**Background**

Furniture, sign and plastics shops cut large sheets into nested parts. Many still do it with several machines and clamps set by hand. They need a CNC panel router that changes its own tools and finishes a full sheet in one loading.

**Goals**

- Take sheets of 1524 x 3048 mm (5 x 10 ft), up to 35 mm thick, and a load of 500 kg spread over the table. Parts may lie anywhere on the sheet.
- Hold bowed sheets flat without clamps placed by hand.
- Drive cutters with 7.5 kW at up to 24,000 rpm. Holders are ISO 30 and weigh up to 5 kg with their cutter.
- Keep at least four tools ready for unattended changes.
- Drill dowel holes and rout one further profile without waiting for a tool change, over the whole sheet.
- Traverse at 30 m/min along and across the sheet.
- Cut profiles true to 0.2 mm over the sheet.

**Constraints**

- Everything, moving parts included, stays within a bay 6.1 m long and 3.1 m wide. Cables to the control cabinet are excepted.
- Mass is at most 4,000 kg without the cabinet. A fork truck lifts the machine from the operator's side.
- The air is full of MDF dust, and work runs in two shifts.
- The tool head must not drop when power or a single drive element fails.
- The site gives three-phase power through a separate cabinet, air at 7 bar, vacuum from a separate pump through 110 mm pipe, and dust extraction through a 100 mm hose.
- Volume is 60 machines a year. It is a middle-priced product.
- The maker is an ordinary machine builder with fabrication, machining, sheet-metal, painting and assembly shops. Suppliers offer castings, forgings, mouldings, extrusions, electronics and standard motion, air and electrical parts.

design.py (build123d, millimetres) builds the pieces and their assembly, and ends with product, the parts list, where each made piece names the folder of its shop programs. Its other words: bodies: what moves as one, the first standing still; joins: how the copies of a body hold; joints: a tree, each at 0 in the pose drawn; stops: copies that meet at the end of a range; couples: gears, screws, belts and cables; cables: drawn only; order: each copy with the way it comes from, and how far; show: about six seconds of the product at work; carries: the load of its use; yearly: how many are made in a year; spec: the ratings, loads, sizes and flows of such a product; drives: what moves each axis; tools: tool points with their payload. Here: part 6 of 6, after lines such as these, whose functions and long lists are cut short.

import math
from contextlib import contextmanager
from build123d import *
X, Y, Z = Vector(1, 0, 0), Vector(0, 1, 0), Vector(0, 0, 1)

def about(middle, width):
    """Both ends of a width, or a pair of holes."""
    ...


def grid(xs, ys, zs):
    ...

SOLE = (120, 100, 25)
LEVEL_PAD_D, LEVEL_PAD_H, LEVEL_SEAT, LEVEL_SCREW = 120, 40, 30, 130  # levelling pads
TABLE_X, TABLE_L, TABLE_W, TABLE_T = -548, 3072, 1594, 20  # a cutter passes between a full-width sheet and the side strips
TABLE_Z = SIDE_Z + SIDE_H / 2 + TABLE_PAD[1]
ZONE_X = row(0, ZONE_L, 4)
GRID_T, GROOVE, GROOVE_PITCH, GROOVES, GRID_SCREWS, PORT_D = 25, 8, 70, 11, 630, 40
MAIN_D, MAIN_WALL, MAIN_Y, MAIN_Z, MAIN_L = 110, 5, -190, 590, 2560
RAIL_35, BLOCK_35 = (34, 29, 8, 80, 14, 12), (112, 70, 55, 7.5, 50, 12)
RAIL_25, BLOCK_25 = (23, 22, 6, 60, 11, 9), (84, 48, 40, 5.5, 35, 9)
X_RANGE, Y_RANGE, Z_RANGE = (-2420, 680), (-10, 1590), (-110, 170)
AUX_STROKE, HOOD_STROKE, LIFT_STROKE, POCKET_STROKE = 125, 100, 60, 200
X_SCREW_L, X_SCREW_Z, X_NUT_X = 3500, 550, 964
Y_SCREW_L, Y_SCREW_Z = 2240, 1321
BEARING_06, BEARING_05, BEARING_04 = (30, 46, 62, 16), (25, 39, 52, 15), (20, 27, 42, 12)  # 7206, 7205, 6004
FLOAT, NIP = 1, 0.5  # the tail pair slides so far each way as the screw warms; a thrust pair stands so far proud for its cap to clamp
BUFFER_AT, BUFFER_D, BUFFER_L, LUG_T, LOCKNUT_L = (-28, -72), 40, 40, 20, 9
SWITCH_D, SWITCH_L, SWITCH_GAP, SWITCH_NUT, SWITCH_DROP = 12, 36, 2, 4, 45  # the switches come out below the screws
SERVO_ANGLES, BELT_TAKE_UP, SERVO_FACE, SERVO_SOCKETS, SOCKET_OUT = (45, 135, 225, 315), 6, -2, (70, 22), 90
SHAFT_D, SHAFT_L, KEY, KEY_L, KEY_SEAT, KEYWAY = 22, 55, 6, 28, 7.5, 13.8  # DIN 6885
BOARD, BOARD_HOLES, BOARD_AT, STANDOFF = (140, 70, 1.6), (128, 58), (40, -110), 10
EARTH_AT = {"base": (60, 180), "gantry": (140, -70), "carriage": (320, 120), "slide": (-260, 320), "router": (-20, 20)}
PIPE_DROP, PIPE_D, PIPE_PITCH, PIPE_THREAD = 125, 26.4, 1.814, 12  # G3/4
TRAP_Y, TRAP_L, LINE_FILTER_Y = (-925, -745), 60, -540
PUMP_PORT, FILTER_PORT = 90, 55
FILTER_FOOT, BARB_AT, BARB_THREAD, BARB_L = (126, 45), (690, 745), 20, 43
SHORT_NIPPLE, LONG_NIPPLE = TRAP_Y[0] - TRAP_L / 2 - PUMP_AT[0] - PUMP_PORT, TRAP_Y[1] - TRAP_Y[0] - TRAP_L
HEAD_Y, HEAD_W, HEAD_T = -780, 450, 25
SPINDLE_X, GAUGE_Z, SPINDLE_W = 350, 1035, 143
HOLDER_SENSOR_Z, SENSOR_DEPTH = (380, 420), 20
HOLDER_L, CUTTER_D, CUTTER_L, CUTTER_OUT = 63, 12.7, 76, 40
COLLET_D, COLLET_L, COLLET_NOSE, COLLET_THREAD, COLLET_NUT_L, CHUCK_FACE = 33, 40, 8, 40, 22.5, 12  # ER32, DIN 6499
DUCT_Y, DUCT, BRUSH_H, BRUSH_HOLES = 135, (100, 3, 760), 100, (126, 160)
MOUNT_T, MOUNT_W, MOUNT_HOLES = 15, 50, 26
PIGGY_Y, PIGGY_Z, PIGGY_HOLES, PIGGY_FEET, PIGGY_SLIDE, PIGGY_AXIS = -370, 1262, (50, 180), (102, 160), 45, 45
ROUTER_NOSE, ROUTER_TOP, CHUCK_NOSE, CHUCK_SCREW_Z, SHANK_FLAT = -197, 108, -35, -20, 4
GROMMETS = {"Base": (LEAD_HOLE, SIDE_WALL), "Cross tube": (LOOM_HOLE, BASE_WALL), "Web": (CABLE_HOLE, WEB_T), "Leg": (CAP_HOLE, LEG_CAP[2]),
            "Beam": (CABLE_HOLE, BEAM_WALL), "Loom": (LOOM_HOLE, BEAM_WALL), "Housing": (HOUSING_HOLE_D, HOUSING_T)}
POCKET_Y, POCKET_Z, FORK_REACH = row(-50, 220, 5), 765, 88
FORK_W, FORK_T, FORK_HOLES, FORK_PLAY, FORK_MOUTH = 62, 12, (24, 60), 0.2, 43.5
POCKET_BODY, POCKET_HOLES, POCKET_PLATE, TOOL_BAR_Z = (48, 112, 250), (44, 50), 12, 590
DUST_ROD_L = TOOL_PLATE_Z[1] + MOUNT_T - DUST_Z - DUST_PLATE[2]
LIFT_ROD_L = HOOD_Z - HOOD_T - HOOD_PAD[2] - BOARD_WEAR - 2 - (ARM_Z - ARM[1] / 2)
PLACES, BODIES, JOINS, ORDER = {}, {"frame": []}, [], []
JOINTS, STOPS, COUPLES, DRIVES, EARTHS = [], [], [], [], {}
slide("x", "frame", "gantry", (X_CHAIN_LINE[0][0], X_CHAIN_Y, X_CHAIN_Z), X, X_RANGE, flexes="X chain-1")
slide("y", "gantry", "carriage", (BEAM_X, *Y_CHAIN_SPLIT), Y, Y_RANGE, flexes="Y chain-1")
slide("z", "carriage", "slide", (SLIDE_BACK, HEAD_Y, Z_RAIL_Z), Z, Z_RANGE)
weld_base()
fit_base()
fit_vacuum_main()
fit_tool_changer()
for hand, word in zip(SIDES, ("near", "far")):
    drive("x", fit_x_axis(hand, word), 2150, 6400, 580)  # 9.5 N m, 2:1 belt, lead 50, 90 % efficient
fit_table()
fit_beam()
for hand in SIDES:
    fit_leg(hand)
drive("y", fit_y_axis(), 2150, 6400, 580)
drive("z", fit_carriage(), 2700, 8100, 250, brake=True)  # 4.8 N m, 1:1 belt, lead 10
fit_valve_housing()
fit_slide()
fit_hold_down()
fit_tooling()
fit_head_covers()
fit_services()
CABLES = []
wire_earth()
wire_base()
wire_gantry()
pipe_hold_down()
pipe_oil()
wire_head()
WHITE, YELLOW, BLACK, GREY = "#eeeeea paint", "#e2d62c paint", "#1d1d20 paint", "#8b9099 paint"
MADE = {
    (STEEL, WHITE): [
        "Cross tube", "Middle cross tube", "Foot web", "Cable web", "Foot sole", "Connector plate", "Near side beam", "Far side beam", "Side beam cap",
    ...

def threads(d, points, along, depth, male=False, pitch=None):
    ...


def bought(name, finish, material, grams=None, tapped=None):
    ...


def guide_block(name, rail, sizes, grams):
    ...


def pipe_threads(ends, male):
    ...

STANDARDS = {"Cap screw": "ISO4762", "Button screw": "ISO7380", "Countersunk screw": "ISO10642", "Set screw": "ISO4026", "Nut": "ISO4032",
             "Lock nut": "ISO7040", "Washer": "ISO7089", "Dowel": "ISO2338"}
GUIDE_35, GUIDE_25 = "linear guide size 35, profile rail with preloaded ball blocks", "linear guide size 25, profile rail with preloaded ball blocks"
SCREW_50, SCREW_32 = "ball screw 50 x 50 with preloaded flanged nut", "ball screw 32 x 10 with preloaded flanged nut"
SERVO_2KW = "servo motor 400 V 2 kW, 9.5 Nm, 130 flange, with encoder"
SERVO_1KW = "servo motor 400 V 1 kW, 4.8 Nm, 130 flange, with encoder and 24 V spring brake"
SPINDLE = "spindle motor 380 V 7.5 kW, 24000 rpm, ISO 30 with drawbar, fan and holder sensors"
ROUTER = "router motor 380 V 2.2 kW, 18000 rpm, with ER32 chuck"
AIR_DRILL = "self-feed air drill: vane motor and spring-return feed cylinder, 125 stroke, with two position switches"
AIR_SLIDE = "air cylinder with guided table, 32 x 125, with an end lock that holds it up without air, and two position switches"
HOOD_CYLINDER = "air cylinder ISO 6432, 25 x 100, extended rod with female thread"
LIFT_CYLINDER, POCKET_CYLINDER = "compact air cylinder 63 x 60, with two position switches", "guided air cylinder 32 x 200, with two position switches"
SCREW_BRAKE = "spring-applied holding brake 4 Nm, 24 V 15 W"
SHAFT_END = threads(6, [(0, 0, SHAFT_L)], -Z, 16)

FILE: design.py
def screw_ends(length):
    return (threads(6, [(0, 0, SERVO_FACE + SHAFT_L - NIP)], -Z, 16) + threads(BEARING_06[0], [(0, 0, 14)], -Z, 18, True, 1.5)
            + threads(BEARING_06[0], [(0, 0, -10 - length)], Z, 13, True, 1.5))


def chuck_thread(nose):
    return threads(COLLET_THREAD, [(0, 0, nose + CHUCK_FACE)], Z, 16, True, 1.5)


BOUGHT = {
    "Levelling screw": {"bought": f"ISO4017 M24x{LEVEL_SCREW}"},
    "Bearing 6004 inner ring": {"bought": "BEARING 6004"},
    "Bearing 6004 outer ring": {"bought": "BEARING 6004"},
    **{f"Bearing {size} {ring} ring": bought(f"angular contact ball bearing {size}-2RS", "steel", "steel") for size in (7206, 7205) for ring in ("inner", "outer")},
    "Locknut KMK6": bought("self-locking bearing locknut KMK6, M30 x 1.5", "steel", "steel", tapped=threads(BEARING_06[0], [(0, 0, 0)], Z, LOCKNUT_L, pitch=1.5)),
    "Locknut KMK5": bought("self-locking bearing locknut KMK5, M25 x 1.5", "steel", "steel", tapped=threads(BEARING_05[0], [(0, 0, 0)], Z, LOCKNUT_L, pitch=1.5)),
    "Key": bought("parallel key DIN 6885 A 6 x 6 x 28", "steel", "steel"),
    "T nut": bought("T-slot nut DIN 508 M8 x 10", "blackened steel", "steel", tapped=threads(8, [(0, 0, 6)], -Z, 12)),
    "Standoff": bought("hexagon spacer M3 x 10, male and female", "brass", "brass", tapped=threads(3, [(0, 0, 0)], -Z, 6, True) + threads(3, [(0, 0, STANDOFF)], -Z, 7)),
    "Earth lug": bought("earth ring lug M6 with toothed lock washer", "zinc steel", "copper"),
    "Buffer": bought("polyurethane stop buffer 40 x 40 with M8 stud", "black plastic", "polyurethane", 80, threads(8, [(0, 0, 0)], -Z, 16, True)),
    "Proximity switch": bought("inductive proximity sensor M12, 24 V", "chrome", "brass", 25, threads(SWITCH_D, [(0, 0, -2)], -Z, SWITCH_L - 2, True, 1)),
    "Switch nut": bought("thin locknut M12 x 1", "chrome", "brass", tapped=threads(SWITCH_D, [(0, 0, 0)], Z, SWITCH_NUT, pitch=1)),
    "X rail": bought(GUIDE_35, "#55565a steel", "steel"),
    "Y rail": bought(GUIDE_25, "steel", "steel"),
    "Z rail": bought(GUIDE_25, "steel", "steel"),
    "Guide block 35": guide_block(GUIDE_35, RAIL_35, BLOCK_35, 1450),
    "Guide block 25": guide_block(GUIDE_25, RAIL_25, BLOCK_25, 510),
    "X ball screw": bought(SCREW_50, "steel", "steel", tapped=screw_ends(X_SCREW_L)),
    "Y ball screw": bought(SCREW_50, "steel", "steel", tapped=screw_ends(Y_SCREW_L)),
    "Ball nut": bought(SCREW_50, "steel", "steel"),
    "Z ball screw": bought(SCREW_32, "steel", "steel", tapped=threads(6, [(0, 0, SHAFT_L - NIP)], -Z, 16) + threads(BEARING_05[0], [(0, 0, 16)], -Z, 18, True, 1.5)),
    "Z ball nut": bought(SCREW_32, "steel", "steel"),
    "Servo case": bought(SERVO_2KW, BLACK, "aluminium", 7500),
    "Servo rotor": bought(SERVO_2KW, "steel", "steel", 2700, SHAFT_END),
    "Brake servo case": bought(SERVO_1KW, BLACK, "aluminium", 6800),
    "Brake servo rotor": bought(SERVO_1KW, "steel", "steel", 2000, SHAFT_END),
    "Screw brake case": bought(SCREW_BRAKE, "zinc steel", "steel", 800),
    "Screw brake hub": bought(SCREW_BRAKE, "steel", "steel", 100),
    "Belt": bought("timing belt HTD 880-8M-20", "black rubber", "rubber"),
    "Z belt": bought("timing belt HTD 480-8M-20", "black rubber", "rubber"),
    "Spindle case": bought(SPINDLE, "aluminium", "aluminium", 20000, threads(SWITCH_D, grid(0, -SPINDLE_W / 2, HOLDER_SENSOR_Z), Y, SENSOR_DEPTH, pitch=1)),
    "Spindle shaft": bought(SPINDLE, "steel", "steel", 6000),
    "Tool holder": bought("tool holder ISO 30 with ER32 collet chuck and pull stud", "steel", "steel", tapped=chuck_thread(-HOLDER_L)),
    "Collet": bought("ER32 collet 1/2 inch, DIN 6499 B", "steel", "spring steel"),
    "Collet nut": bought("ER32 collet nut M40 x 1.5", "blackened steel", "steel", tapped=threads(COLLET_THREAD, [(0, 0, COLLET_NUT_L)], -Z, COLLET_NUT_L - COLLET_NOSE, pitch=1.5)),
    "Cutter": bought("carbide router cutter 1/2 inch", "steel", "steel"),
    "Router bit": bought("carbide-tipped straight router bit 1/2 inch, 84 long", "#b8342c paint", "steel"),
    "Drill bit": bought("dowel drill 5 mm, 105 long, shank 10 with flat", "steel", "steel"),
    "Air slide body": bought(AIR_SLIDE, BLACK, "aluminium", 1800, threads(6, grid(0, about(0, PIGGY_HOLES[0]), about(0, PIGGY_HOLES[1])), -X, 12)),
    "Air slide table": bought(AIR_SLIDE, BLACK, "aluminium", 1500, threads(6, grid(-PIGGY_SLIDE, about(0, PIGGY_FEET[0]), about(0, PIGGY_FEET[1])), X, 13)),
    "Router case": bought(ROUTER, BLACK, "aluminium", 5500, threads(6, [(*EARTH_AT["router"], ROUTER_TOP)], -Z, 10)),
    "Router shaft": bought(ROUTER, "steel", "steel", 1700, chuck_thread(ROUTER_NOSE)),
    "Air drill body": bought(AIR_DRILL, "#d4d5d8 paint", "aluminium", 6000),
    "Air drill quill": bought(AIR_DRILL, "steel", "steel", 1500),
    "Air drill chuck": bought(AIR_DRILL, "blackened steel", "steel", 500, threads(5, [(17, 0, CHUCK_SCREW_Z)], -X, 12)),
    "Laser pointer": bought("cross-hair laser pointer 24 V 0.5 W", "aluminium", "aluminium", 300, threads(12, [(0, 0, 0)], Z, 18, True)),
    "Dust brush": bought("strip brush, nylon bristles in a formed carrier", "black plastic", "nylon", 350, threads(4, grid(about(0, BRUSH_HOLES[0]), about(0, BRUSH_HOLES[1]), 0), -Z, 10)),
    "Hood cylinder": bought(HOOD_CYLINDER, "stainless steel", "stainless steel", 300, threads(22, [(0, 0, 0)], -Z, MOUNT_T, True, 1.5)),
    "Hood cylinder rod": bought(HOOD_CYLINDER, "chrome", "steel", 680, threads(6, [(0, 0, -DUST_ROD_L)], Z, 16)),
    "Lift cylinder": bought(LIFT_CYLINDER, "aluminium", "aluminium", 1100),
    "Lift cylinder rod": bought(LIFT_CYLINDER, "chrome", "steel", 750, threads(10, [(0, 0, LIFT_ROD_L)], -Z, 22)),
    "Pocket cylinder": bought(POCKET_CYLINDER, "aluminium", "aluminium", 3000),
    "Pocket cylinder yoke": bought(POCKET_CYLINDER, "steel", "steel", 1500, threads(6, grid(about(0, FORK_HOLES[0]), about(0, FORK_HOLES[1]), POCKET_PLATE), -Z, 11)),
    "Valve bank": bought("bank of five 5/2 solenoid valves 24 V 5 W, with bus node and 16 inputs", "#6b6e76 paint", "aluminium", 1400),
    "Roller valve bank": bought("bank of five 5/3 closed-centre solenoid valves 24 V 5 W, with bus node and 16 inputs", "#6b6e76 paint", "aluminium", 1400),
    "Head valve bank": bought("bank of eight 5/2 solenoid valves 24 V 8 W, 1100 l/min each, with bus node, 16 inputs and a spare output", "#6b6e76 paint", "aluminium", 2100),
    "Air regulator": bought("air filter-regulator with gauge, 10 bar", "aluminium", "aluminium", 600),
    "Roller regulator": bought("relieving air regulator 0.2 to 2 bar with gauge and through port", "aluminium", "aluminium", 600),
    "Air inlet": bought("lockable soft-start and dump valve 24 V 3 W, with pressure switch", BLACK, "aluminium", 700),
    "Tool setter": bought("tool length switch 24 V", "stainless steel", "stainless steel", 450),
    "Oiler": bought("automatic way oiler, 1.5 litre, air operated", BLACK, "aluminium", 2600),
    "Oil distributor": bought("metering oil distributor, five outlets", "brass", "brass", 220),
    "Vane pump": bought("rotary vane pump with motor 400 V 0.37 kW", GREY, "aluminium", 19000, threads(PIPE_D, [(0, PUMP_PORT, -PIPE_DROP)], -Y, PIPE_THREAD + 6, pitch=PIPE_PITCH)),
    "Short nipple": bought("pipe nipple G3/4, short", "zinc steel", "steel", tapped=pipe_threads(((0, -1), (SHORT_NIPPLE, 1)), True)),
    "Long nipple": bought("pipe nipple G3/4, long", "zinc steel", "steel", tapped=pipe_threads(((0, -1), (LONG_NIPPLE, 1)), True)),
    "Trap jar": bought("in-line dust trap G3/4", "#7a5548 plastic", "aluminium", 350, pipe_threads(((-TRAP_L / 2, 1), (TRAP_L / 2, -1)), False)),
    "Line filter": bought("vacuum line filter G3/4 with wall bracket", BLACK, "aluminium", 1200, pipe_threads(((-FILTER_PORT, 1),), False)),
    "Zone valve": bought("vacuum solenoid valve DN40 with flange seal, 24 V 20 W", "grey plastic", "PVC", 1100),
    "Pipe cap": bought("PVC socket cap 110", "grey plastic", "PVC"),
    "Pipe elbow": bought("PVC socket elbow 110", "grey plastic", "PVC"),
    "Pipe saddle": bought("PVC solvent saddle 110 x 50", "grey plastic", "PVC"),
    "Pipe coupling": bought("EPDM rubber pipe coupling sleeve 50", "black rubber", "rubber"),
    "Hose clip": bought("worm-drive hose clip 50-70, DIN 3017", "stainless steel", "stainless steel"),
    "Pipe strap": bought("pipe hanger strap 110", "zinc steel", "steel"),
    "Connector": bought("heavy-duty connector plug size 24B, keyed, 24 contacts 500 V 35 A, with conduit fitting", GREY, "aluminium", 650),
    "Signal connector": bought("heavy-duty connector plug size 24B, keyed, 108 contacts 10 A, with conduit fitting", GREY, "aluminium", 650),
    "Cable gland": bought("flanged cable gland for conduit 45, with strain relief and bushed throat", "grey plastic", "nylon", 110),
    "Cable clip": bought("cushioned P-clip for cable 8", "black plastic", "nylon"),
    "Window grommet": bought("rubber cable grommet for a 126 x 54 window in a 12 wall", "black rubber", "rubber"),
    "Leg bung": bought("blind rubber grommet for a 14 hole in a 10 wall", "#eeeeea rubber", "rubber"),
    "Cover bung": bought("blind rubber grommet for a 20 hole in a 2 wall", "black rubber", "rubber"),
    "Box pull": bought("snap-in flush pull 38 x 85", "black plastic", "nylon"),
    **{f"{place} grommet": bought(f"rubber cable grommet for a {hole} hole in a {wall} wall", "black rubber", "rubber") for place, (hole, wall) in GROMMETS.items()},
    "Hose barb": bought("push-on hose barb 19, M20 x 1.5", "brass", "brass", tapped=threads(BARB_THREAD, [(0, 0, 0)], -Z, 14, True, 1.5)),
    "Rail nozzle": bought("flat suction nozzle 25 x 4 on a swivel stud M20 x 1.5", "black plastic", "nylon", tapped=threads(BARB_THREAD, [(0, 0, 0)], -Z, 7, True, 1.5)),
    "X chain": bought("enclosed energy chain 180 x 50 with dividers and strain-relief end brackets", "black plastic", "PA6-GF30", 8200),
    "Y chain": bought("enclosed energy chain 250 x 60 with dividers and strain-relief end brackets", "#55575c plastic", "PA6-GF30", 8800),
    "Y chain tail": bought("enclosed energy chain 250 x 60 with dividers and strain-relief end brackets", "#55575c plastic", "PA6-GF30", 5200),
    "Service loop": bought("enclosed energy chain 150 x 50, service loop", "black plastic", "PA6-GF30", 7500),
}

PLANNED = {"Foot sole": {"threads": threads(24, [(0, 0, SOLE[2])], -Z, SOLE[2])}}

product = {
    "name": "Moving-gantry CNC router with tool changer",
    "yearly": 60,
    "pieces": {
        **{name: {"folder": name.lower().replace(" ", "_"), "material": material, "finish": finish, **PLANNED.get(name, {})}
           for (material, finish), names in MADE.items() for name in names},
        **{name: {"bought": f"{STANDARDS[kind]} {size}"} for name in PLACES for kind, _, size in [name.rpartition(" ")] if kind in STANDARDS and size[-1].isdigit()},
        **BOUGHT,
    },
    "bodies": BODIES,
    "joins": JOINS,
    "joints": JOINTS,
    "stops": STOPS,
    "couples": COUPLES,
    "drives": DRIVES,
    "tools": [{"on": "Spindle shaft-1", "at": (SPINDLE_X, HEAD_Y, GAUGE_Z - HOLDER_L - CUTTER_OUT), "payload_kg": 5}],
    # The control cabinet stands apart, with the drives, the stop button and its contactor, which cuts every motor, drops both Z brakes and dumps the air.
    # Rails, all from the cabinet, at the keyed plugs of the three conduits:
    #   1  spindle inverter 380 V 3~ 18 A; router inverter 380 V 3~ 5 A; pump contactor 400 V 3~ 1.1 A (9 of 24 contacts, 35 A each)
    #   2  servo drives 400 V 3~: X near, X far and Y 6 A (18 A peak), Z 3 A (9 A peak); brake output 24 V 1.5 A (14 of 24 contacts, 35 A each)
    #   3  encoder inputs 5 V 0.2 A each; control supply 24 V 10 A with the inputs, the valve outputs and the valve bus (about 70 of 108 contacts)
    # All that goes to the gantry goes through the X chain, power on one side and signals on the other.
    # X servos: power 4 x 2.5 mm2 from 2 and encoder pairs from 3, inside the base. Y servo: the same, through the X chain.
    # Z servo: power with the brake pair, and encoder pairs, through both chains. The screw brake hangs on the same pair;
    #   the drive drops it if the motor loses the slide's weight.
    # Spindle (4 x 4 mm2, with pairs for its 24 V fan and thermal switch) and router (4 x 1.5 mm2): from 1, through both chains.
    # Vane pump: from 1, through the X chain and along the beam's back. Each power cable has an earth core;
    #   a 6 mm2 earth wire bonds base, gantry, carriage, tool plate and router. Drives, inverters and a motor breaker guard against overload.
    # Six X limit and home switches, tool setter, zone valves (0.85 A each), dump valve and pressure switch: a lead each to 3.
    # Three Y and two Z switches and the spindle's two holder sensors: a lead each to the interface board (24 V, fused at 0.5 A),
    #   whose supply and signal cables run through the X chain to 3.
    # Pocket, beam and head valve banks: a bus cable each, with 24 V, from 3; the arm's bank hangs on the beam's. The switches of the pockets,
    #   lifts, piggyback and drill go to their bank's inputs: no axis moves, and the drawbar stays shut, until they and the pressure switch agree.
    # Air comes in at 7 bar, for the drawbar; cylinders are rated at 6. The rollers lift on it, and press on 1 bar from their own regulator.
    #   Their valves spring shut when a stop or the pressure switch drops the outputs, so the trapped air holds each roller where it is.
    # Head valves: hood, tool release, purge, taper air, piggyback, drill motor, drill feed and one spare.
    "cables": CABLES,
    "order": ORDER,
    "show": [
        {"move": {"x": -1500, "y": 400, "z": 120, "front lift": 40, "rear lift": 40}, "seconds": 1.5},
        {"move": {"z": -78, "front lift": 0, "rear lift": 0, "dust hood": -85, "spindle": 720}, "seconds": 0.7},
        {"move": {"y": 1350, "spindle": 2880}, "seconds": 1.2, "steady": True},
        {"move": {"x": -700, "spindle": 5040, "front roller": 920, "rear roller": 920, "wheel row": 420}, "seconds": 1.2, "steady": True},
        {"move": {"z": -40, "dust hood": 0, "piggyback": -125, "drill feed": -125, "router": 1440, "drill": 1440}, "seconds": 0.7},
        {"move": {"x": X_RANGE[1], "y": POCKET_Y[2] - HEAD_Y - 40, "z": 60, "piggyback": 0, "drill feed": 0}, "seconds": 1.3},
        {"move": {"pocket 3": POCKET_STROKE, "z": POCKET_Z + POCKET_STROKE - GAUGE_Z}, "seconds": 0.8},
    ],
    "carries": [{"on": ["Spoilboard-1", "Spoilboard-2", "Spoilboard-3", "Spoilboard-4"], "newtons": 5000}],
    "spec": {
        "grams": 3590000,
        # From the work to the grids the air goes through the pores of the two boards, which are not drawn
        "flows": [{"of": "air", "bar": 0.8, "in": (TABLE_X + ZONE_X[-1], TABLE_W / 4, TABLE_Z + TABLE_T + GRID_T / 2),
                   "out": (TABLE_X + MAIN_L / 2 + 88, MAIN_Y, MAIN_Z - 80), "bore": 30}],  # a vacuum, drawn by a pump that stands apart
    },
}
